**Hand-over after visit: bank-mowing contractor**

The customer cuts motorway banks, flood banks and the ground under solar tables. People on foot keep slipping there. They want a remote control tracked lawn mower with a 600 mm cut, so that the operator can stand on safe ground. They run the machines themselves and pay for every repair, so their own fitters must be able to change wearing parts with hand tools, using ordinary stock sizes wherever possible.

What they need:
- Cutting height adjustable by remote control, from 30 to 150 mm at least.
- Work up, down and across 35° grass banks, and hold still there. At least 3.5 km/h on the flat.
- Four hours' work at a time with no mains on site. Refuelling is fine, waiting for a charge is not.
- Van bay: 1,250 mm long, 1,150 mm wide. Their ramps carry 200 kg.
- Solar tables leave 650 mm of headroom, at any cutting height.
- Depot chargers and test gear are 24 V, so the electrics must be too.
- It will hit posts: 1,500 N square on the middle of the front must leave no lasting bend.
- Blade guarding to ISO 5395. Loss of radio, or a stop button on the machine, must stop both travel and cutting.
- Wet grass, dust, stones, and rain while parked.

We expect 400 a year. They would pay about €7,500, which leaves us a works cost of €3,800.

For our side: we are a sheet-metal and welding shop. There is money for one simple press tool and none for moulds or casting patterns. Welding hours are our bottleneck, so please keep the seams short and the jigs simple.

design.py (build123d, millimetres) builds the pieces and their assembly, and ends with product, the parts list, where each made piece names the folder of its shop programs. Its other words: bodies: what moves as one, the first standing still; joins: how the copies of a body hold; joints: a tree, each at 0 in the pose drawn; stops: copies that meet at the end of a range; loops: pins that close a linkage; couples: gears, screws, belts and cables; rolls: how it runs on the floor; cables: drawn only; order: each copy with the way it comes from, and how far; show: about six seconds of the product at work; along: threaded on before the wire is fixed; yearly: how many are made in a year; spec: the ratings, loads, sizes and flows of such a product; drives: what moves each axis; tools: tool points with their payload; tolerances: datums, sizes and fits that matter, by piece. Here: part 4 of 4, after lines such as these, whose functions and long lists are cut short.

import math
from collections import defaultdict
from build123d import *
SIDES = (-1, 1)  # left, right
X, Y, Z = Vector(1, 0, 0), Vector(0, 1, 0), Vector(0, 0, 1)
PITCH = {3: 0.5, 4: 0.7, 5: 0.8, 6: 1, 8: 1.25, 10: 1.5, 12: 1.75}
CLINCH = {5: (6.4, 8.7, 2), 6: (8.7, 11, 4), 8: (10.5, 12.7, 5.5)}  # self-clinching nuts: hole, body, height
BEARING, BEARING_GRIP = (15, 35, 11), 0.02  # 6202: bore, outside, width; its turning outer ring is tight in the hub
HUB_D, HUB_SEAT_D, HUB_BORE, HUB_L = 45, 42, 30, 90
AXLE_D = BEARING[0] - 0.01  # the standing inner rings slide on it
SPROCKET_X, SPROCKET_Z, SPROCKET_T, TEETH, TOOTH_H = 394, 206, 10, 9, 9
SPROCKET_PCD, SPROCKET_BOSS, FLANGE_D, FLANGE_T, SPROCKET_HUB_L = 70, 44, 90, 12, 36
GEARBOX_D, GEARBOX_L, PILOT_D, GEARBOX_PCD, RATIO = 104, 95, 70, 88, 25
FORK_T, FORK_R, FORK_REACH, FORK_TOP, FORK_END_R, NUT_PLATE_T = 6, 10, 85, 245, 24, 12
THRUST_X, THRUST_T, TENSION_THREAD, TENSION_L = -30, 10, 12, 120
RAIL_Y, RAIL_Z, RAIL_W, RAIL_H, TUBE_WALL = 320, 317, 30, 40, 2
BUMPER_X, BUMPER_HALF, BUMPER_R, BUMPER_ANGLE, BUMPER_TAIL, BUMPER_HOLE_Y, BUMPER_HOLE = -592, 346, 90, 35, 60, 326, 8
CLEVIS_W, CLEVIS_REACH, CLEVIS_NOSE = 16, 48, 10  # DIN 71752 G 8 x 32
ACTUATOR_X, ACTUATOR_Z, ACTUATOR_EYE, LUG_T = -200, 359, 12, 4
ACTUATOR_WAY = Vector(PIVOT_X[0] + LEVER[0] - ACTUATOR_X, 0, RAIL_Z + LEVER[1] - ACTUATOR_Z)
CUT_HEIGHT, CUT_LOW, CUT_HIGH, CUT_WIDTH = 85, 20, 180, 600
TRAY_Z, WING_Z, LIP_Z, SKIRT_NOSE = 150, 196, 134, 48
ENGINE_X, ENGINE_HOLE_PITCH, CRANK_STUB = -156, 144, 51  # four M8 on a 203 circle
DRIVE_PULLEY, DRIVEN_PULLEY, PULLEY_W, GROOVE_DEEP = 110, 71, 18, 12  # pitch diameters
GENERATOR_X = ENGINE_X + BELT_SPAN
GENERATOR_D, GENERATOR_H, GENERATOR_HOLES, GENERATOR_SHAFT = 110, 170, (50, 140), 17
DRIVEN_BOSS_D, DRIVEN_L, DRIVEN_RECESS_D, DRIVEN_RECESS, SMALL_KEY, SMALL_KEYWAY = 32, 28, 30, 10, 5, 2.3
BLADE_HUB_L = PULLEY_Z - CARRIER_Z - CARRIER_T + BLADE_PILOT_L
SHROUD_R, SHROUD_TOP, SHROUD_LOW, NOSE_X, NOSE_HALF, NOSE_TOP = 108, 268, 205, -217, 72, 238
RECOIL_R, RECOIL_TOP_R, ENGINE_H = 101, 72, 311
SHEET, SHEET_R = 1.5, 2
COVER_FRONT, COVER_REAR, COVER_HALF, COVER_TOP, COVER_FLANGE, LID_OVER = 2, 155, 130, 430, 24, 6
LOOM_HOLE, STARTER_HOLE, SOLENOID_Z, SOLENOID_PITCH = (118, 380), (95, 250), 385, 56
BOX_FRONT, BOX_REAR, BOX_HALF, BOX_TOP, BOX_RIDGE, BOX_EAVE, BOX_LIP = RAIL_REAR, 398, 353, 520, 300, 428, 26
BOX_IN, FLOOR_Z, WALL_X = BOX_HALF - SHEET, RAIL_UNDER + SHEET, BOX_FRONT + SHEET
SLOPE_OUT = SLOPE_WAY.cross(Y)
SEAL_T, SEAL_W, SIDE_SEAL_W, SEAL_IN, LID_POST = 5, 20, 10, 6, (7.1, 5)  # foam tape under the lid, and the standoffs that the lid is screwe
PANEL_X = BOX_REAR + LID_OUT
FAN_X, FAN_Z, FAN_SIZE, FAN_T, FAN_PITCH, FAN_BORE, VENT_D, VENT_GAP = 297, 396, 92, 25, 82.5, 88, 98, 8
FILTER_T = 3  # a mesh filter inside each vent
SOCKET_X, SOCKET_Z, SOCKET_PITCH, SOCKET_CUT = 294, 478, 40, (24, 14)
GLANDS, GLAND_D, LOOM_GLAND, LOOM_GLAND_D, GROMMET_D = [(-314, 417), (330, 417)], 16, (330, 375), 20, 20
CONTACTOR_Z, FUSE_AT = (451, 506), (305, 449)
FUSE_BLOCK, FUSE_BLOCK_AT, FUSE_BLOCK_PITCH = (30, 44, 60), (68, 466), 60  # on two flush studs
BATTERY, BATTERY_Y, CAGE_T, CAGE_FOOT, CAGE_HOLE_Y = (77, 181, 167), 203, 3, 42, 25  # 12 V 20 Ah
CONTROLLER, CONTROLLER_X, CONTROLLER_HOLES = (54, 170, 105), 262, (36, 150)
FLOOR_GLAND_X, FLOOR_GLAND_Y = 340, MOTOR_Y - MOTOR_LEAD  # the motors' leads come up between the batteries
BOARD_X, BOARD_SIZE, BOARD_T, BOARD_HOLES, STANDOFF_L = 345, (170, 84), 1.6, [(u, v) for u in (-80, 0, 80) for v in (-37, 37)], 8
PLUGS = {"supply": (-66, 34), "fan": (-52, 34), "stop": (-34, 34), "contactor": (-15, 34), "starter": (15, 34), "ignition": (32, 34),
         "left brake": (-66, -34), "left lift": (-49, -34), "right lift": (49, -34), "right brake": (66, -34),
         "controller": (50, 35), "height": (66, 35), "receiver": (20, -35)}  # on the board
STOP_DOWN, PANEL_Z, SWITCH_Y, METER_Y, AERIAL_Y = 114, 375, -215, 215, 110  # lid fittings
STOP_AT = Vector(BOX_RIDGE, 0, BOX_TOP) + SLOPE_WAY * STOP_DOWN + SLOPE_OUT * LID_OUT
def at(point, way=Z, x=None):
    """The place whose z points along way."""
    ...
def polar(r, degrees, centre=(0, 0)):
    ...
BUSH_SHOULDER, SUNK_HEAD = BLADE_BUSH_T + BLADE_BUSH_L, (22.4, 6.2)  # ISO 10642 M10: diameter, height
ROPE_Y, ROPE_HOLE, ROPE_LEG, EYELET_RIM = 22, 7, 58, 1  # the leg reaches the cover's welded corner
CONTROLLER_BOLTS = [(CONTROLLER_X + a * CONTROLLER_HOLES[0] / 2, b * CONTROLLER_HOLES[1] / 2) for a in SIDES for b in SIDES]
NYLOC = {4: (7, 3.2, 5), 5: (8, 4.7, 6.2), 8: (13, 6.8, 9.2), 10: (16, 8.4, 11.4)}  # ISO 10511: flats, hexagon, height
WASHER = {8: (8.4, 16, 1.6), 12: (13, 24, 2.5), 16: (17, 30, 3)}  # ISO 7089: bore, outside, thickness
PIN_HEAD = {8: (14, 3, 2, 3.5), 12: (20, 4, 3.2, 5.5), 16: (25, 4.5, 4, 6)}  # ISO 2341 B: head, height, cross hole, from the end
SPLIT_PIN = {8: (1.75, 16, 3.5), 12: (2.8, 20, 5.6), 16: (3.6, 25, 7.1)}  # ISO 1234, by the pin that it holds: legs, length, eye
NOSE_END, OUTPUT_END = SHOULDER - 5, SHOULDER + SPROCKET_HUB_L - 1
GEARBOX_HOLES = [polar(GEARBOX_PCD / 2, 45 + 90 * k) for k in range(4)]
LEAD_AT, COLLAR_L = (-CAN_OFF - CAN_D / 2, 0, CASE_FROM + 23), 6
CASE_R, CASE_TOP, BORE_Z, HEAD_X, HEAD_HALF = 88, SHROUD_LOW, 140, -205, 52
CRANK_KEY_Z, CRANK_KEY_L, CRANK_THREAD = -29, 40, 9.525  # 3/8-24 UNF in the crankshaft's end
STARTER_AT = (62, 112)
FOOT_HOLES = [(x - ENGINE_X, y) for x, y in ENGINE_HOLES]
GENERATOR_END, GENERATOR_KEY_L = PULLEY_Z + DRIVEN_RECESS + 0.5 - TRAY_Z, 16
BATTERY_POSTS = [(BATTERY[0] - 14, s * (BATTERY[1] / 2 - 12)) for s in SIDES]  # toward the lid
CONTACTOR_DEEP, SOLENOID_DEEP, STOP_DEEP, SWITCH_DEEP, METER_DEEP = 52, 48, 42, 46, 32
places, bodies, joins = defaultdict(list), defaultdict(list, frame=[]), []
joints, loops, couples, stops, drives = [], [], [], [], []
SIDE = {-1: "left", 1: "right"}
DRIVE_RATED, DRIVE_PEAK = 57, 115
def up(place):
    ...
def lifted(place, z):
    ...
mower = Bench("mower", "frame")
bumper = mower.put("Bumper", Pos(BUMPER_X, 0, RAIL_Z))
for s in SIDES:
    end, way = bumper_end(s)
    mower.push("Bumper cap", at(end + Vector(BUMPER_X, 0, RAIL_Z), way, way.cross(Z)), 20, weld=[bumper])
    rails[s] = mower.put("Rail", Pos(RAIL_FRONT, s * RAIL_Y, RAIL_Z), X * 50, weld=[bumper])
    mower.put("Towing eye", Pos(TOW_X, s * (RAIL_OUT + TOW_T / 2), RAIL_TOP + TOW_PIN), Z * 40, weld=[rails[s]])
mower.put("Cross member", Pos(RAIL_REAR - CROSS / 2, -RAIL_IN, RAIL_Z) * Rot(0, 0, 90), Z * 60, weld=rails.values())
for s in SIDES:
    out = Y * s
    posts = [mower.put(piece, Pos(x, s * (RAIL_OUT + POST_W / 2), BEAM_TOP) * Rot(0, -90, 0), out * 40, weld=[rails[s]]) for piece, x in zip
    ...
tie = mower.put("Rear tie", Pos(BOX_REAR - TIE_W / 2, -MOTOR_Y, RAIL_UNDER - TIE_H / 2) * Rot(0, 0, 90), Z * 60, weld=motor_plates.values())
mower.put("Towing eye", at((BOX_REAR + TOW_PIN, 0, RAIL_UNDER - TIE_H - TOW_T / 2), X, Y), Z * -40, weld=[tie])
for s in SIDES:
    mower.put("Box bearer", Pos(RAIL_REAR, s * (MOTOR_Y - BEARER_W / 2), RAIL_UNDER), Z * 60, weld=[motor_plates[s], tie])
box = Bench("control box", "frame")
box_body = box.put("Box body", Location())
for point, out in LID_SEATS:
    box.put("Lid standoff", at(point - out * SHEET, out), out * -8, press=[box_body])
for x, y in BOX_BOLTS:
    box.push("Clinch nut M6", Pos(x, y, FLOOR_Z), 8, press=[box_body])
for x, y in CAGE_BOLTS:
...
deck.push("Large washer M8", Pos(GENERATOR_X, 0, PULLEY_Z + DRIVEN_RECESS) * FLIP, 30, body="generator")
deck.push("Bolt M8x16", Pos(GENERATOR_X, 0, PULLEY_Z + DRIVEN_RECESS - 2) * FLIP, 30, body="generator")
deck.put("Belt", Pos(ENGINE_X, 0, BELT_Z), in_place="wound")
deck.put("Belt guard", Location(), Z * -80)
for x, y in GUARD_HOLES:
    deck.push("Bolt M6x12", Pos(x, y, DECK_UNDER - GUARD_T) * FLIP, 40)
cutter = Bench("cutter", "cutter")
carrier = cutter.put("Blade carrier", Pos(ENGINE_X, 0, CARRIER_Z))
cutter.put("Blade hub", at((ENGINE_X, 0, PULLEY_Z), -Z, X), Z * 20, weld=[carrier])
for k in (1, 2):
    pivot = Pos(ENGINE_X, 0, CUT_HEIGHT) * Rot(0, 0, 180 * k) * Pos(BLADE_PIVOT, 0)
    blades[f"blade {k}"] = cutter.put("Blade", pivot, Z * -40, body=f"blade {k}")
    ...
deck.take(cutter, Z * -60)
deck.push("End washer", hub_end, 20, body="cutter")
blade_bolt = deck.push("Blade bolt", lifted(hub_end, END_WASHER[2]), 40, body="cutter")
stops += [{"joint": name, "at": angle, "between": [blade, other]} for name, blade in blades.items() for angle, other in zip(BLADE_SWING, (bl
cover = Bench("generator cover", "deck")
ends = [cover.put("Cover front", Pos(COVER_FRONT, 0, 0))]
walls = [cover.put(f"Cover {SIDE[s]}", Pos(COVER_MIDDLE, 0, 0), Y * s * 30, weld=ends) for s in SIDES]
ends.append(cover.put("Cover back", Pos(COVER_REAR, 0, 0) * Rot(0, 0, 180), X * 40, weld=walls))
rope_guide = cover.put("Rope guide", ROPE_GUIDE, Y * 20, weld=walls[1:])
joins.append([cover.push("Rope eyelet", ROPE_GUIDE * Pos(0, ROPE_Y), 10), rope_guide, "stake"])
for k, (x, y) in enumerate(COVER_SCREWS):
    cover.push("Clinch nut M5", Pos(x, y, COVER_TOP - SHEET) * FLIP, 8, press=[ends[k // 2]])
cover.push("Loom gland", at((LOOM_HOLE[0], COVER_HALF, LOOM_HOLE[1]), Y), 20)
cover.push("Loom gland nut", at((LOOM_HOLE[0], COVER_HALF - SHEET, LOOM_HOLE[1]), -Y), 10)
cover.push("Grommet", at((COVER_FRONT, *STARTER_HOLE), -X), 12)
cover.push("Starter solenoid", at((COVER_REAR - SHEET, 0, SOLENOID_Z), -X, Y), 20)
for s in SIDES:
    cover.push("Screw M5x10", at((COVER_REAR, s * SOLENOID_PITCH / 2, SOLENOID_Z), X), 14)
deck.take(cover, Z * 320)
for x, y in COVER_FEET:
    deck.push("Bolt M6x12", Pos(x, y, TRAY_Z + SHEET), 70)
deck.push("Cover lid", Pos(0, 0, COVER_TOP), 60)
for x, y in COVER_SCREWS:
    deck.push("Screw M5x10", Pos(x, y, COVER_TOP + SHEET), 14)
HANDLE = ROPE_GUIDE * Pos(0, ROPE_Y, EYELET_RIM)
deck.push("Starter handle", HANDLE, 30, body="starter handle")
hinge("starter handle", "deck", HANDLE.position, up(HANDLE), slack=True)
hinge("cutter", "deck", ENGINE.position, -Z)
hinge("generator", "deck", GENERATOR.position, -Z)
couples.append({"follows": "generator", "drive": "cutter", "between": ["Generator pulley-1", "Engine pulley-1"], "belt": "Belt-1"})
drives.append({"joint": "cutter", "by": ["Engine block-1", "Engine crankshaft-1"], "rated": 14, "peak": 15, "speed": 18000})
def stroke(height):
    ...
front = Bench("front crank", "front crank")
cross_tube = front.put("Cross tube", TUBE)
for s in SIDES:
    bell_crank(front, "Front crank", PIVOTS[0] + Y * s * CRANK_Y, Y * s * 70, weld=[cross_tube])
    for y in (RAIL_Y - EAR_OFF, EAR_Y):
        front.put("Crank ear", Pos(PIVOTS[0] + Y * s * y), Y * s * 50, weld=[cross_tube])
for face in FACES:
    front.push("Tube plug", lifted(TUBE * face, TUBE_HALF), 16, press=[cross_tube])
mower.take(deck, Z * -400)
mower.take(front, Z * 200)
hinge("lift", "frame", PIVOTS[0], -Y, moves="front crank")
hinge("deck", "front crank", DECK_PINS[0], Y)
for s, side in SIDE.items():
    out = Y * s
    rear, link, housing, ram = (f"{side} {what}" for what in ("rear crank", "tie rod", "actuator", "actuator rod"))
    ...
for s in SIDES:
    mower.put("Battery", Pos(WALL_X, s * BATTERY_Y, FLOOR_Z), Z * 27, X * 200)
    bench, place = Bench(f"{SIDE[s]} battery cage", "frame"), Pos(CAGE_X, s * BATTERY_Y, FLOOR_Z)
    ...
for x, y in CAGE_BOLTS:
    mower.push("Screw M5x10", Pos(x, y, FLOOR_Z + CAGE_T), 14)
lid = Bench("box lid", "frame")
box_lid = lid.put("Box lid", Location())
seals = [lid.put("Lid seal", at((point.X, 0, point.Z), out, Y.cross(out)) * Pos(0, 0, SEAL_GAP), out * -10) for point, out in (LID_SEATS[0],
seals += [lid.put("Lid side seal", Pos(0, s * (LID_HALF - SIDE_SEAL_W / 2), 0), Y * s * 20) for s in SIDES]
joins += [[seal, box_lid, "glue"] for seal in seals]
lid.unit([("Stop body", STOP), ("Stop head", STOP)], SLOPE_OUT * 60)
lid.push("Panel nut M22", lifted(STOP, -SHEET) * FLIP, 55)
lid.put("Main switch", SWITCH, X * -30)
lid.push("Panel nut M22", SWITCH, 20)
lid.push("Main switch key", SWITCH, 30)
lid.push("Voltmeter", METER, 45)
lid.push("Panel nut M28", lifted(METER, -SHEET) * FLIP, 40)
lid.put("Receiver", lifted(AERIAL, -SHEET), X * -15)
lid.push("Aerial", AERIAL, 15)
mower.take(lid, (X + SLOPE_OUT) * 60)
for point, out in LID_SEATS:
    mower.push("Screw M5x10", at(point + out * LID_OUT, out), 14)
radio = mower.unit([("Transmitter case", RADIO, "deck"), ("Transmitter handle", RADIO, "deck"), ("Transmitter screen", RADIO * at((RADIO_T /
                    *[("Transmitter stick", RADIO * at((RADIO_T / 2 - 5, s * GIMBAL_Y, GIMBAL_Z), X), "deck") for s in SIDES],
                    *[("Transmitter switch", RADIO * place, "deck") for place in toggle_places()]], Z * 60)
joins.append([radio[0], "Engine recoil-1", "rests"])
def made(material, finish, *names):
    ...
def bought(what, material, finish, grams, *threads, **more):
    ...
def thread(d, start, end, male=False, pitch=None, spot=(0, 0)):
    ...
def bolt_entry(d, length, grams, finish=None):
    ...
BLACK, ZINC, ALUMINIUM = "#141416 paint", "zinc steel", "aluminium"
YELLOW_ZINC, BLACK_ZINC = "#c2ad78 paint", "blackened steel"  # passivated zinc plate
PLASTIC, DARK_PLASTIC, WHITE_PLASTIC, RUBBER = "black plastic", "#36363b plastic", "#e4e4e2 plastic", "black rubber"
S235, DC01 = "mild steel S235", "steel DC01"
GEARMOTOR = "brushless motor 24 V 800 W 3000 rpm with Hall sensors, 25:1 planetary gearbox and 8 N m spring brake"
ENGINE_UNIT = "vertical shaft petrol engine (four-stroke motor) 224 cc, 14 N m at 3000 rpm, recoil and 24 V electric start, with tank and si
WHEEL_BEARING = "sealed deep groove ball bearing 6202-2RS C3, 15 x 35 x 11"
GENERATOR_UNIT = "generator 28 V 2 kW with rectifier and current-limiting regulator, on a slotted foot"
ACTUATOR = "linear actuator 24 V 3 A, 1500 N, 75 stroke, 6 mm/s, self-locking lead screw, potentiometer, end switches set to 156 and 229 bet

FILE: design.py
STOP_UNIT, SWITCH_UNIT = "one-piece emergency stop button for a 22 mm hole, latching, 2 NC, 24 V 10 A", "battery main switch 48 V 200 A with key, 22 mm neck"
FAN, TRANSMITTER = "axial fan 92 x 92 x 25, 24 V 3 W, 87 m3/h", "2.4 GHz hand transmitter, 6 channels"

pieces = {
    **made(S235, BLACK, "Bumper", "Bumper cap", "Rail", "Cross member", "Post cap", "Outrigger", "Outrigger cap", "Track beam", "Guide tube",
           "Thrust plate", "Roller cheek", "Actuator lug", "Towing eye", "Box bearer", "Battery cage", "Nut plate", "Idler hub", "Idler disc",
           "Deck", "Deck front", "Deck rear", "Tray rib", "Wing rib", "Flap stop", "Flap catch", "Deck lug", "Flap hanger", "Blade hub", "Rope guide",
           "Cross tube", "Front crank", "Rear crank", "Crank ear", "Crank hub"),
    **made(DC01, BLACK, "Box body", "Box end left", "Box end right", "Box lid", "Vent cover", "Flap", "Belt guard",
           "Cover front", "Cover left", "Cover right", "Cover back", "Cover lid"),
    **made(S235, ZINC, "Wheel hub", "Flap rod", "Tie rod"),
    **made(DC01, ZINC, "Wheel dish"),
    **made("steel C45", ZINC, "Axle bush"),
    **made("steel C45", "blackened steel", "Sprocket hub", "Engine pulley", "Generator pulley"),
    **made("wear steel 450 HB", BLACK, "Sprocket"),
    **made("wear steel 450 HB", "blackened steel", "End washer"),
    **made("structural steel S355", BLACK, "Front post", "Rear post", "Motor plate", "Rear tie", "Idler fork", "Fork stem", "Blade carrier"),
    **made("alloy steel 42CrMo4", "blackened steel", "Blade", "Blade bush"),
    **made("acetal (POM)", PLASTIC, "Top roller"),
    **made("FR4", "FR4", "Control board"),
    "Track": bought("rubber track 150 x 63 x 35, endless, with steel cores", "rubber", "#3c3c3e rubber", 10000),
    "Belt": bought("cogged V-belt AX, 13 x 8, inside length 710", "rubber", RUBBER, 78, flexible=True),
    "Gearbox case": bought(GEARMOTOR, "aluminium", ALUMINIUM, 1700, *[thread(8, 0, -16, spot=hole) for hole in GEARBOX_HOLES]),
    "Gearbox output": bought(GEARMOTOR, "steel", "steel", 1700, thread(10, OUTPUT_END, OUTPUT_END - 27)),
    "Motor case": bought(GEARMOTOR, "aluminium", BLACK, 750),
    "Motor stator": bought(GEARMOTOR, "steel", "copper", 1900),
    "Motor rotor": bought(GEARMOTOR, "steel", "steel", 1250),
    "Motor brake": bought(GEARMOTOR, "steel", ZINC, 1300),
    "Brake cover": bought(GEARMOTOR, "aluminium", BLACK, 80),
    "Output bearing": bought(GEARMOTOR, "steel", "steel", 115),
    "Motor bearing": bought(GEARMOTOR, "steel", "steel", 45),
    "Output seal": bought(GEARMOTOR, "rubber", RUBBER, 8),
    "Engine block": bought(ENGINE_UNIT, "aluminium", "#85878a paint", 5900, *[thread(8, 0, 22, spot=hole) for hole in FOOT_HOLES]),
    "Engine crankshaft": bought(ENGINE_UNIT, "steel", "steel", 4200, thread(CRANK_THREAD, -CRANK_STUB, 34 - CRANK_STUB, pitch=25.4 / 24)),
    "Engine valve cover": bought(ENGINE_UNIT, "aluminium", ALUMINIUM, 150),
    "Engine shroud": bought(ENGINE_UNIT, "PP", DARK_PLASTIC, 450),
    "Engine recoil": bought(ENGINE_UNIT, "PP", PLASTIC, 500),
    "Engine air cleaner": bought(ENGINE_UNIT, "PP", DARK_PLASTIC, 300),
    "Engine carburettor": bought(ENGINE_UNIT, "aluminium", ALUMINIUM, 450),
    "Engine silencer": bought(ENGINE_UNIT, "steel", BLACK, 1100),
    "Engine tank": bought(ENGINE_UNIT, "HDPE", PLASTIC, 550),
    "Engine starter": bought(ENGINE_UNIT, "steel", BLACK, 1000),
    "Engine screw": bought(ENGINE_UNIT, "steel", ZINC, 3),
    "Starter handle": bought("recoil starter handle", "PP", PLASTIC, 30),
    "Generator body": bought(GENERATOR_UNIT, "aluminium", ALUMINIUM, 3300),
    "Generator rotor": bought(GENERATOR_UNIT, "steel", "steel", 1900, thread(8, GENERATOR_END, GENERATOR_END + 22)),
    "Actuator housing": bought(ACTUATOR, "aluminium", ALUMINIUM, 480),
    "Actuator rod": bought(ACTUATOR, "stainless steel", "stainless steel", 170),
    "Actuator wiper": bought(ACTUATOR, "PA6", PLASTIC, 10),
    "Actuator motor": bought(ACTUATOR, "steel", "#6d7686 paint", 290),
    "Actuator motor cap": bought(ACTUATOR, "steel", ZINC, 15),
    "Battery": bought("sealed lead battery 12 V 20 Ah", "ABS", PLASTIC, 6000),

    "Battery pad": bought("self-adhesive EPDM foam pad 30 x 70 x 3", "EPDM foam", RUBBER, 1),
    "Lid seal": bought("self-adhesive EPDM foam tape 20 x 5, cut to length and punched", "EPDM foam", RUBBER, 8),
    "Lid side seal": bought("self-adhesive EPDM foam tape 10 x 5, cut to length", "EPDM foam", RUBBER, 1),
    "Motor controller": bought("two-channel brushless controller 24 V, 2 x 80 A, Hall inputs, with fans on its heat sink", "aluminium", ALUMINIUM, 1100,
                               *[thread(5, 0, 12, spot=(x - CONTROLLER_X, y)) for x, y in CONTROLLER_BOLTS]),
    "Contactor": bought("DC contactor 200 A, coil 24 V 0.3 A, threaded brass inserts", "PA6", PLASTIC, 280, *[thread(5, 0, 9, spot=(z - sum(CONTACTOR_Z) / 2, 0)) for z in CONTACTOR_Z]),
    "Starter solenoid": bought("starter solenoid 150 A, coil 24 V 1.5 A", "steel", ZINC, 180, *[thread(5, 0, 9, spot=(s * SOLENOID_PITCH / 2, 0)) for s in SIDES]),
    "Fuse holder": bought("fuse holder with bolt-down fuse 32 V 100 A, threaded brass insert", "PA6", PLASTIC, 45, thread(5, 0, 12)),
    "Fuse block": bought("covered three-way fuse block 32 V, with bolt-down fuses 175 A, 20 A and 15 A", "PA6", PLASTIC, 120),
    "Vent filter": bought("filter for a 92 mm fan, stainless mesh in a frame, 3 thick", "PA6", PLASTIC, 15),
    "Fan frame": bought(FAN, "PBT", PLASTIC, 70),
    "Fan rotor": bought(FAN, "PBT", PLASTIC, 30),
    "Charge socket": bought("charge socket 24 V 10 A, two poles, fused, with cap", "PA6", PLASTIC, 20),
    "Stop body": bought(STOP_UNIT, "PA6", "yellow plastic", 20, thread(22, 0, -14, True, 1.5)),
    "Stop head": bought(STOP_UNIT, "PA6", "red plastic", 20),
    "Main switch": bought(SWITCH_UNIT, "PA6", PLASTIC, 150, thread(22, 0, 14, True, 1.5)),
    "Main switch key": bought(SWITCH_UNIT, "PA6", "red plastic", 12),
    "Voltmeter": bought("round panel voltmeter 28 mm, 6 to 33 V", "ABS", PLASTIC, 25, thread(28, 0, -14, True, 1.5)),
    "Receiver": bought("2.4 GHz receiver 5 V, 6 channels, with failsafe and panel aerial socket", "ABS", PLASTIC, 15, thread(6.35, 0, 9, True, 25.4 / 36)),
    "Aerial": bought("2.4 GHz stub aerial, SMA", "TPE", PLASTIC, 6, thread(6.35, 0, 10, pitch=25.4 / 36)),
    "Transmitter case": bought(TRANSMITTER, "ABS", WHITE_PLASTIC, 380),
    "Transmitter handle": bought(TRANSMITTER, "steel", "chrome", 20),
    "Transmitter screen": bought(TRANSMITTER, "glass", "#7d8a80 plastic", 10),
    "Transmitter stick": bought(TRANSMITTER, "ABS", PLASTIC, 15),
    "Transmitter switch": bought(TRANSMITTER, "steel", "chrome", 3),
    "Bearing outer ring": bought(WHEEL_BEARING, "bearing steel", "steel", 30),
    "Bearing inner ring": bought(WHEEL_BEARING, "bearing steel", "steel", 15),
    "Flanged bush": bought("flanged composite bush 16 x 18 x 12, flange 24", "steel", "bronze", 6),
    "Clevis": bought("clevis DIN 71752 G 8 x 32, M8, zinc plated", "steel", YELLOW_ZINC, 54, {"male": False, "d": 8, "pitch": PITCH[8], "from": [CLEVIS_REACH, 0, 0], "to": [32, 0, 0]}),
    "Tube plug": bought("ribbed tube end plug for tube dia. 22 x 2-3", "LDPE", PLASTIC, 2),
    "Grommet": bought("rubber grommet for a 20 mm hole, 20 x 15, 1.5 mm panel", "rubber", RUBBER, 2, flexible=True),
    "Gland": {"bought": "GLAND M16", "finish": PLASTIC},
    "Gland nut": bought("hex lock nut M16x1.5, 19 across flats, 2.8 high", "brass", "nickel", 3, thread(16, 0, 2.8, pitch=1.5)),
    "Loom gland": bought("cable gland M20 x 1.5, cable 7 to 13 mm, nylon, IP68", "PA6", PLASTIC, 13, thread(LOOM_GLAND_D, 0, -8, True, 1.5)),
    "Loom gland nut": bought("gland lock nut M20 x 1.5, 26 across flats, 6 high, nylon", "PA6", PLASTIC, 2, thread(LOOM_GLAND_D, 0, 6, pitch=1.5)),
    "Rope eyelet": bought("eyelet 6 mm, rim 11, brass", "brass", "nickel", 0.6, set=True),
    "Panel nut M22": bought("thin panel nut M22x1.5, hexagon 27, 3 thick, brass", "brass", "brass", 6, thread(22, 0, 3, pitch=1.5)),
    "Panel nut M28": bought("thin panel nut M28x1.5, hexagon 32, 4 thick, nylon", "PA6", PLASTIC, 2, thread(28, 0, 4, pitch=1.5)),
    "Bolt M6x12": bolt_entry(6, 12, 7),
    "Bolt M8x16": bolt_entry(8, 16, 15),
    "Bolt M8x20": bolt_entry(8, 20, 17),
    "Bolt M8x25": bolt_entry(8, 25, 19),
    "Bolt M10x25": bolt_entry(10, 25, 30, YELLOW_ZINC),
    **{f"Bolt M10x{length}": bought(f"hex flange bolt M10 x {length}, class 8.8, zinc plated, DIN 6921", "steel", YELLOW_ZINC, grams, thread(10, threaded - length, -length, True))
       for length, threaded, grams in ((120, 26, 87), (130, 32, 93))},
    "Blade screw": bought("countersunk socket screw M10 x 25, ISO 10642, class 10.9, zinc flake", "steel", ZINC, 19, thread(10, -SUNK_HEAD[1], -25, True)),
    "Blade nut": bought("all-metal lock nut M10, ISO 7719, class 10, zinc flake", "steel", ZINC, 11, thread(10, 0, 9)),
    "Blade bolt": bought("hex bolt 3/8-24 UNF x 1 1/4, grade 8, with threadlocker", "steel", YELLOW_ZINC, 25, thread(CRANK_THREAD, 0, -31.75, True, 25.4 / 24)),
    "Tension bolt": {"bought": f"ISO4017 M{TENSION_THREAD}x{TENSION_L}", "finish": BLACK_ZINC},
    "Cap screw M8x20": bought("socket cap screw M8 x 20, ISO 4762, class 12.9, zinc flake, with thread lock patch", "steel", ZINC, 14, thread(8, 0, -20, True)),
    **{f"Screw {size}": {"bought": f"ISO7380 {size}", "finish": "stainless steel"} for size in ("M4x12", "M4x20", "M4x45")},
    **{f"Screw M{d}x{length}": bought(f"button head socket screw M{d} x {length}, ISO 7380, A2, with thread lock patch", "stainless steel", "stainless steel", grams,
                                      thread(d, 0, -length, True)) for d, length, grams in ((3, 6, 0.5), (5, 10, 2.3))},
    **{f"Lock nut M{d}": {"bought": f"ISO10511 M{d}"} for d in NYLOC},
    "Thin nut M8": {"bought": "ISO4035 M8"},
    "Thin nut M12": {"bought": "ISO4035 M12", "finish": BLACK_ZINC},
    **{f"Clinch nut M{d}": {"bought": f"CLINCH M{d}"} for d in (5, 6)},
    "Clinch nut M8": bought("self-clinching nut M8 for a 10.5 hole, zinc plated", "steel", ZINC, 4, thread(8, CLINCH[8][2], -0.9)),
    "Stud M5x15": {"bought": "STUD M5x15"},
    **{f"Washer M{d}": {"bought": f"ISO7089 M{d}"} for d in WASHER},
    "Standoff": {"bought": f"STANDOFF M3x{STANDOFF_L}"},
    "Lid standoff": {"bought": f"STANDOFF M5x{LID_POST[1]}"},
    "Shim": bought("shim ring 16 x 22 x 2, stainless steel, DIN 988", "stainless steel", "stainless steel", 2.8),
    "Axle washer": bought("large or penny washer M10, 40 x 1.5, zinc steel", "steel", ZINC, 14),
    "Large washer M8": bought("large or penny washer ISO7093 M8, 24 x 2, zinc steel", "steel", ZINC, 6),
    "Vent spacer": bought("round spacer M4 x 8, bore 4.3, outside 8, nylon", "PA6", PLASTIC, 0.3),
    "Flap spacer": bought("round spacer M8 x 4, bore 8.4, outside 13, nylon", "PA6", PLASTIC, 0.4),
    **{f"Key {w}x{h}x{length}": bought(f"parallel key DIN6885 A {w} x {h} x {length}, steel C45", "steel", "steel", grams) for w, h, length, grams in ((8, 7, 32, 13), (8, 7, 40, 17), (5, 5, 16, 3))},
    **{f"Pin {d}x{length}": bought(f"clevis pin ISO2341 B {d} x {length}, {PIN_HEAD[d][2]} mm cross hole, zinc-plated", "steel", ZINC, grams)
       for d, length, grams in ((16, 80, 142), (12, 45, 49), (12, 30, 35), (8, 65, 29), (8, 30, 15), (8, 25, 13))},
    **{f"Split pin for {d}": bought(f"opened split pin ISO1234 {PIN_HEAD[d][2]} x {SPLIT_PIN[d][1]}, in {d} mm pin, zinc-plated steel", "steel", ZINC, grams, set=True)
       for d, grams in ((8, 0.4), (12, 1.4), (16, 2.9))},
}
pieces["Nut plate"]["threads"] = [thread(TENSION_THREAD, 0, NUT_PLATE_T)]


def cable(d, *stations, finish=RUBBER):
    """Stations are (point, direction), or (point, direction, body) off the frame."""
    return {"d": d, "finish": finish, "through": [[(*body, "frame")[0], list(point), list(Vector(way).normalized())] for point, way, *body in stations]}


def laid(d, *corners, body="frame"):
    """Stations of a cable that runs straight from corner to corner, with bends of three and a half diameters."""
    points = [Vector(p) for p in corners]
    ways = [(b - a).normalized() for a, b in zip(points, points[1:])]
    stations = [(points[0], ways[0], body)]
    for point, before, after in zip(points[1:], ways, ways[1:]):
        back = 3.5 * d * math.tan(math.radians(before.get_angle(after) / 2))
        stations += [(point - before * back, before, body), (point + after * back, after, body)]
    return stations + [(points[-1], ways[-1], body)]


def lead(d, *corners, body="frame", finish=RUBBER):
    return cable(d, *laid(d, *corners, body=body), finish=finish)


def plug(name, z):
    """The corner at height z over a plug of the control board, and the plug."""
    x, y, top = (BOARD_PLACE * Pos(*PLUGS[name], BOARD_T)).position
    return (x, y, z), (x, y, top)


def post(s, k):
    return Vector(WALL_X + BATTERY_POSTS[0][0], s * BATTERY_Y + k * BATTERY_POSTS[1][1], FLOOR_Z + BATTERY[2] - 2)


def along_floor(d, x, y, name, z):
    """Corners of a lead that comes down beside a battery at y, passes behind it on the floor, and rises to its plug."""
    low, inner = FLOOR_Z + d / 2 + 0.5, math.copysign(FLOOR_GLAND_Y - 3, y)
    return (x, y, low), (x, inner, low), (x, inner, z), *plug(name, z)


def actuator_lead(s, gland, off, d, name, x, z):
    """From an actuator in a free arch to its gland, and on to its plug; off is its place beside another, in a gland with a two-hole seal."""
    start = at((ACTUATOR_X, s * RAIL_Y, ACTUATOR_Z), ACTUATOR_WAY, ACTUATOR_WAY.cross(Y)) * Pos(LEAD_AT[0] - 0.5, 0, LEAD_AT[2] - 2 * off)
    y, high = gland[0] + off, gland[1]
    inside = laid(d, (BOX_FRONT - 30, y, high), (x, y, high), *along_floor(d, x, y, name, z))
    return cable(d, (start.position, -Plane(start).x_dir, f"{SIDE[s]} actuator"), ((-165 + 5 * off, s * RAIL_Y + 1.5 * off, 466 - 8 * s - 2 * off), X), ((85, y, 392), X), *inside)


RED = "red rubber"
POWER_D, CORE_D, TAP_D, SIGNAL_D = 9, 5.8, 4, 3  # 25 mm2; 10 mm2; 2.5 mm2; twisted cores of 0.5 mm2
LOOM_D, MOTOR_LEAD_D = 13, 13  # sleeve; 3 x 6 mm2 with the cores of the Hall sensors and the brake
ROOF_RUN = BOX_TOP - 16  # what crosses a battery does so under the roof or on the floor, and leaves its way out free
STUD_X, STUD_Z = WALL_X + CONTACTOR_DEEP, sum(CONTACTOR_Z) / 2
STRIP_X, STRIP_Z = CONTROLLER_X + CONTROLLER[0] / 2 + 10, FLOOR_Z + CONTROLLER[2] - 24
STOP_BACK, SWITCH_X = STOP_AT - SLOPE_OUT * STOP_DEEP, PANEL_X - SWITCH_DEEP + 5
FUSE_IN, FUSE_OUT = (Vector(WALL_X + 20, FUSE_AT[0], FUSE_AT[1] + s * 16) for s in (1, -1))
SOLENOID_X = COVER_REAR - SHEET - SOLENOID_DEEP
LOOM_IN, LOOM_OUT = Vector(WALL_X + 8, *LOOM_GLAND), Vector(LOOM_HOLE[0], COVER_HALF - 12, LOOM_HOLE[1])  # where its four cores leave the sleeve
GENERATOR_PLUS, GENERATOR_MINUS = (Vector(GENERATOR_X + s * 18, 20, TRAY_Z + GENERATOR_H + 8) for s in SIDES)
STARTER_X = ENGINE_X + STARTER_AT[0] + 24


def fuse_way(name, end):
    """The upper (1) or lower (-1) stud of a way of the fuse block; main and charge share their upper one."""
    return Vector(WALL_X + FUSE_BLOCK[0], FUSE_BLOCK_AT[0] + {"board": -14, "charge": 0, "main": 14}[name], FUSE_BLOCK_AT[1] + 20 * end)


def onto_strip(y):
    """The last two corners of a lead that comes down onto the controller's terminal strip."""
    return (STRIP_X - 5, y, STRIP_Z + 50), (STRIP_X - 5, y, STRIP_Z + 11)


def over(point):
    return point.X, point.Y, ROOF_RUN


def starter_hole(x, dy, dz):
    """A point in line with the grommet in the cover's front, which three cables share."""
    return x, STARTER_HOLE[0] + dy, STARTER_HOLE[1] + dz


# Supply rails
#   24 V battery rail: two 12 V 20 Ah batteries. Every branch has its fuse at this end:
#     100 A, 10 mm2: the loom to the generator (28 V, limited to 70 A) and the starter's solenoid (60 A). They lie ahead of the main
#       switch, so that a running engine can't keep the mower alive. Minus returns through the loom, and by an earth strap to the engine.
#     15 A, 2.5 mm2: the charge socket.
#     175 A, 25 mm2: the switched rail, whether the batteries or the generator feed it.
#   24 V switched rail, 170 A peak: 175 A fuse -> main switch (200 A) -> the contactor's input stud.
#   24 V drive rail, 2 x 39 A rated and 2 x 80 A peak: contactor (200 A) -> motor controller -> both track motors. The three phases,
#     the three Hall sensors and the brake of a motor share its lead. Downhill the controller charges the batteries; the board
#     measures the rail, slows the tracks above 30 V and drops the brakes at 31 V.
#   24 V board rail, from the contactor's input stud through the 20 A fuse and a 12 A fuse on the board: fan (0.13 A) and voltmeter
#     through a 0.5 A fuse, and the three rails below.
#   24 V lift rail, 8 A fuse: board rail -> the stop button's first contact -> two reversing relays -> both lift motors (3 A each).
#   24 V coil rail, 5 A fuse: board rail -> the stop button's second contact -> contactor coil 0.3 A, both brakes 1 A each, starter solenoid
#     1.5 A and the relay coils, each with its MOSFET and diode. The button and the main switch so cut drives and lift, apply the brakes
#     and earth the ignition.
#   5 V, 0.2 A, from the board's converter: microcontroller, tilt sensor, receiver, and the right actuator's potentiometer (cutting height).
#   The board sends the motor controller one pulse signal for each track. The leads of the lid go with it, and are long enough to lay it aside.
#   The board's plugs differ in series or pole count wherever their pins differ, so that no lead fits where it would do harm.
cables = [
    lead(POWER_D, post(-1, 1), over(post(-1, 1)), over(post(1, -1)), post(1, -1)),
    lead(POWER_D, post(1, 1), over(post(1, 1)), (292, 135, ROOF_RUN), fuse_way("main", 1) + X * 2, finish=RED),
    lead(CORE_D, post(1, 1) + (0, 6, -4), post(1, 1) + (0, 30, -4), FUSE_IN, finish=RED),
    lead(POWER_D, fuse_way("main", -1), (325, fuse_way("main", -1).Y, 440), (325, -140, 430), (SWITCH_X, SWITCH_Y - 11, 430), (SWITCH_X, SWITCH_Y - 11, PANEL_Z + 5), finish=RED),
    lead(POWER_D, (SWITCH_X, SWITCH_Y + 16, PANEL_Z), (SWITCH_X, -120, PANEL_Z), (345, -70, 452), (322, 11, STUD_Z), (STUD_X, 11, STUD_Z), finish=RED),
    lead(POWER_D, (STUD_X - 4, -11, STUD_Z - 4), *onto_strip(-11), finish=RED),
    lead(POWER_D, post(-1, -1), over(post(-1, -1)), (272, -62, ROOF_RUN), *onto_strip(-62)),
    lead(TAP_D, (SOCKET_X - 6, 19 - BOX_HALF, SOCKET_Z), (SOCKET_X - 6, -312, SOCKET_Z), post(-1, -1) + (0, -6, -4)),
    lead(TAP_D, (SOCKET_X + 6, 19 - BOX_HALF, SOCKET_Z), (SOCKET_X + 6, -312, SOCKET_Z), (258, -312, ROOF_RUN + 7), (258, 30, ROOF_RUN + 7), fuse_way("charge", 1) + (22, 0, 4),
         fuse_way("charge", -1) + X * 22, fuse_way("charge", -1), finish=RED),
    lead(CORE_D, (STUD_X - 5, 15, STUD_Z), (STUD_X - 5, 38, STUD_Z), fuse_way("board", 1), finish=RED),
    lead(TAP_D, fuse_way("board", -1), fuse_way("board", -1) + (48, 0, -6), (308, -20, 425), *plug("supply", 420), finish=RED),
    lead(TAP_D, (STRIP_X - 5, -70, STRIP_Z - 11), (STRIP_X - 5, -70, 350), Vector(plug("supply", 332)[0]) - Y * 5, Vector(plug("supply", 0)[1]) - Y * 5),
    lead(SIGNAL_D, (FAN_X + 32, FILTER_T + FAN_T - BOX_IN, FAN_Z - 32), (FAN_X + 32, -305, FAN_Z - 32), (358, -305, FAN_Z - 32), *along_floor(SIGNAL_D, 358, -305, "fan", 332)),
    lead(5, STOP_BACK, STOP_BACK - SLOPE_OUT * 26, (358, 60, 392), (358, 175, 392), (358, 175, 354), (358, 30, 354), *plug("stop", 354)),
    lead(SIGNAL_D, (WALL_X + 30, -12, STUD_Z - 17), (WALL_X + 30, -24, 420), *plug("contactor", 408)),
    lead(SIGNAL_D, (STRIP_X - 5, 60, STRIP_Z - 11), (STRIP_X - 5, 60, 350), (305, 60, 340), *plug("controller", 328)),
    lead(SIGNAL_D, (PANEL_X - 14, AERIAL_Y - 22, PANEL_Z), (PANEL_X - 14, -90, PANEL_Z), (368, -90, PANEL_Z), (368, -20, PANEL_Z), *plug("receiver", 365)),
    lead(SIGNAL_D, (PANEL_X - METER_DEEP, METER_Y, PANEL_Z), (351, METER_Y, PANEL_Z), (351, 30, 368), Vector(plug("fan", 364)[0]) + Y * 4, Vector(plug("fan", 0)[1]) + Y * 4),
    actuator_lead(-1, GLANDS[0], 0, 6, "left lift", BOARD_X + 34, 346),
    actuator_lead(1, GLANDS[1], 2.5, 5, "right lift", BOARD_X + 34, 346),
    actuator_lead(1, GLANDS[1], -2.5, 4.5, "height", 369, 340),
    # The loom, and its cores in the box and under the cover: plus, minus, starter coil, ignition
    cable(LOOM_D, (LOOM_IN, -X), ((BOX_FRONT - 30, *LOOM_GLAND), -X), ((128, 262, 450), (-0.3, -1, 0)), (LOOM_OUT + Y * 40, -Y, "deck"), (LOOM_OUT, -Y, "deck")),
    lead(CORE_D, LOOM_IN, (286, LOOM_IN.Y - 6, LOOM_IN.Z + 3), (286, FUSE_OUT.Y, FUSE_OUT.Z), FUSE_OUT, finish=RED),
    lead(CORE_D, LOOM_IN, (262, 321, LOOM_IN.Z), (262, 321, ROOF_RUN + 4), (247, 260, ROOF_RUN + 4), (247, -42, ROOF_RUN + 4), *onto_strip(-42)),
    *[lead(SIGNAL_D, LOOM_IN, (270, LOOM_IN.Y - 8, LOOM_IN.Z - 9 - off), (x, 312, 345 - off), *along_floor(SIGNAL_D, x, 312, name, 330))
      for name, x, off in (("starter", 362, 0), ("ignition", 358, 4))],
    lead(CORE_D, LOOM_OUT, (LOOM_OUT.X - 3, 85, LOOM_OUT.Z + 3), (45, 70, SOLENOID_Z + 11), (55, 0, SOLENOID_Z + 11), (SOLENOID_X, 0, SOLENOID_Z + 11), body="deck", finish=RED),
    lead(CORE_D, LOOM_OUT, (LOOM_OUT.X, 85, LOOM_OUT.Z - 6), GENERATOR_MINUS + Z * 30, GENERATOR_MINUS, body="deck"),
    lead(SIGNAL_D, LOOM_OUT, (SOLENOID_X + 24, 85, SOLENOID_Z), (SOLENOID_X + 24, 20, SOLENOID_Z), body="deck"),
    lead(SIGNAL_D, LOOM_OUT, (LOOM_OUT.X - 6, 100, LOOM_OUT.Z - 6), (80, 110, 340), (26, 110, 320), starter_hole(26, 0, 4), starter_hole(-15, 0, 4), (ENGINE_X + 76, 44, 262), body="deck"),
    # Generator to solenoid, solenoid to starter, and the earth strap
    lead(CORE_D, GENERATOR_PLUS, GENERATOR_PLUS + Z * 37, (70, -45, 380), (SOLENOID_X + 4, -45, SOLENOID_Z + 11), (SOLENOID_X + 4, -4, SOLENOID_Z + 11), body="deck", finish=RED),
    lead(CORE_D, (SOLENOID_X, 0, SOLENOID_Z - 11), (72, 0, SOLENOID_Z - 11), starter_hole(45, 3.2, 95), starter_hole(45, 3.2, -1.5), starter_hole(STARTER_X, 3.2, -1.5), body="deck", finish=RED),
    lead(CORE_D, GENERATOR_MINUS + (0, 6, -4), GENERATOR_MINUS + (0, 58, -4), starter_hole(75, -8, -1.5), starter_hole(25, -3.2, -1.5), starter_hole(-20, -3.2, -1.5),
         (*polar(CASE_R, 30, (ENGINE_X, 0)), STARTER_HOLE[1] - 10), body="deck"),
    cable(4, (ENGINE.position + Vector(*polar(RECOIL_R - 4, 78), SHROUD_TOP + 9), (1, 0.6, -0.05), "deck"), ((0, COVER_HALF + ROPE_Y - 3, 400), (1, 0.1, -0.25), "deck"),
          *[(lifted(HANDLE, z).position, up(HANDLE), body) for z, body in ((-8, "deck"), (28, "starter handle"))], finish="white cord"),  # starter rope
]
for s in SIDES:
    motor = [Vector(SPROCKET_X, s * FLOOR_GLAND_Y, SPROCKET_Z) + (Z - X).normalized() * r for r in (GEARBOX_D / 2, (SPROCKET_X - FLOOR_GLAND_X) * math.sqrt(2))]
    cables.append(lead(MOTOR_LEAD_D, *motor, (FLOOR_GLAND_X, s * FLOOR_GLAND_Y, STRIP_Z), (STRIP_X, s * 62, STRIP_Z)))
    cables.append(lead(TAP_D, (STRIP_X, s * 70, STRIP_Z - 6), (326, s * 60, 348), *plug(f"{SIDE[s]} brake", 336)))  # the brake's cores go on from spare terminals

product = {
    "name": "Remote control tracked lawn mower",
    "yearly": 400,
    "pieces": pieces,
    "bodies": dict(bodies),
    "joins": joins,
    "joints": joints,
    "loops": loops,
    "couples": couples,
    "stops": stops,
    "drives": drives,
    "rolls": {"along": list(-X), "wheels": [[f"{side} sprocket", f"Sprocket-{k}"] for k, side in enumerate(SIDE.values(), 1)]},
    "tools": [{"on": "Blade carrier-1", "at": [ENGINE_X, 0, CUT_HEIGHT], "payload_kg": 0}],
    "tolerances": {
        **{hub: {"features": [{"at": [0, 0, s * (HUB_L - BEARING[2]) / 2], "size": "JS7"} for s in SIDES]} for hub in ("Wheel hub", "Idler hub")},
        "Axle bush": {"features": [{"at": [AXLE_D / 2, 0, (HUB_L - BEARING[2]) / 2], "size": "h7"}]},
        **{hub: {"features": [{"at": [0, 0, z], "size": "H7"}]}
           for hub, z in (("Sprocket hub", SPROCKET_HUB_L / 2), ("Engine pulley", PULLEY_W / 2), ("Generator pulley", DRIVEN_L - 6), ("Blade hub", BLADE_HUB_L / 2))},
    },
    "cables": cables,
    "order": mower.steps,
    "show": [{"move": {"left lift": stroke(CUT_HIGH), "right lift": stroke(CUT_HIGH)}, "seconds": 1.2},
             {"move": {"left lift": stroke(40), "right lift": stroke(40), "cutter": 720}, "seconds": 1.6},
             {"move": {"roll": 500, "cutter": 2520}, "seconds": 2.2, "steady": True},
             {"move": {"left lift": 0, "right lift": 0, "cutter": 3240}, "seconds": 1}],
    "spec": {"size": [1110, 1030, None], "grams": 162000, "volts": 24, "watts": 1600, "use": "vehicle, outdoor", "rpm": 3000,  # 520 high without the transmitter
             "loads": [{"on": "Bumper-1", "newtons": 1500, "way": list(X), "at": [BUMPER_X - RAIL_W / 2, 0, RAIL_Z]},
                       *[{"joint": f"{side} sprocket", "newton_metres": DRIVE_PEAK} for side in SIDE.values()]]},
}
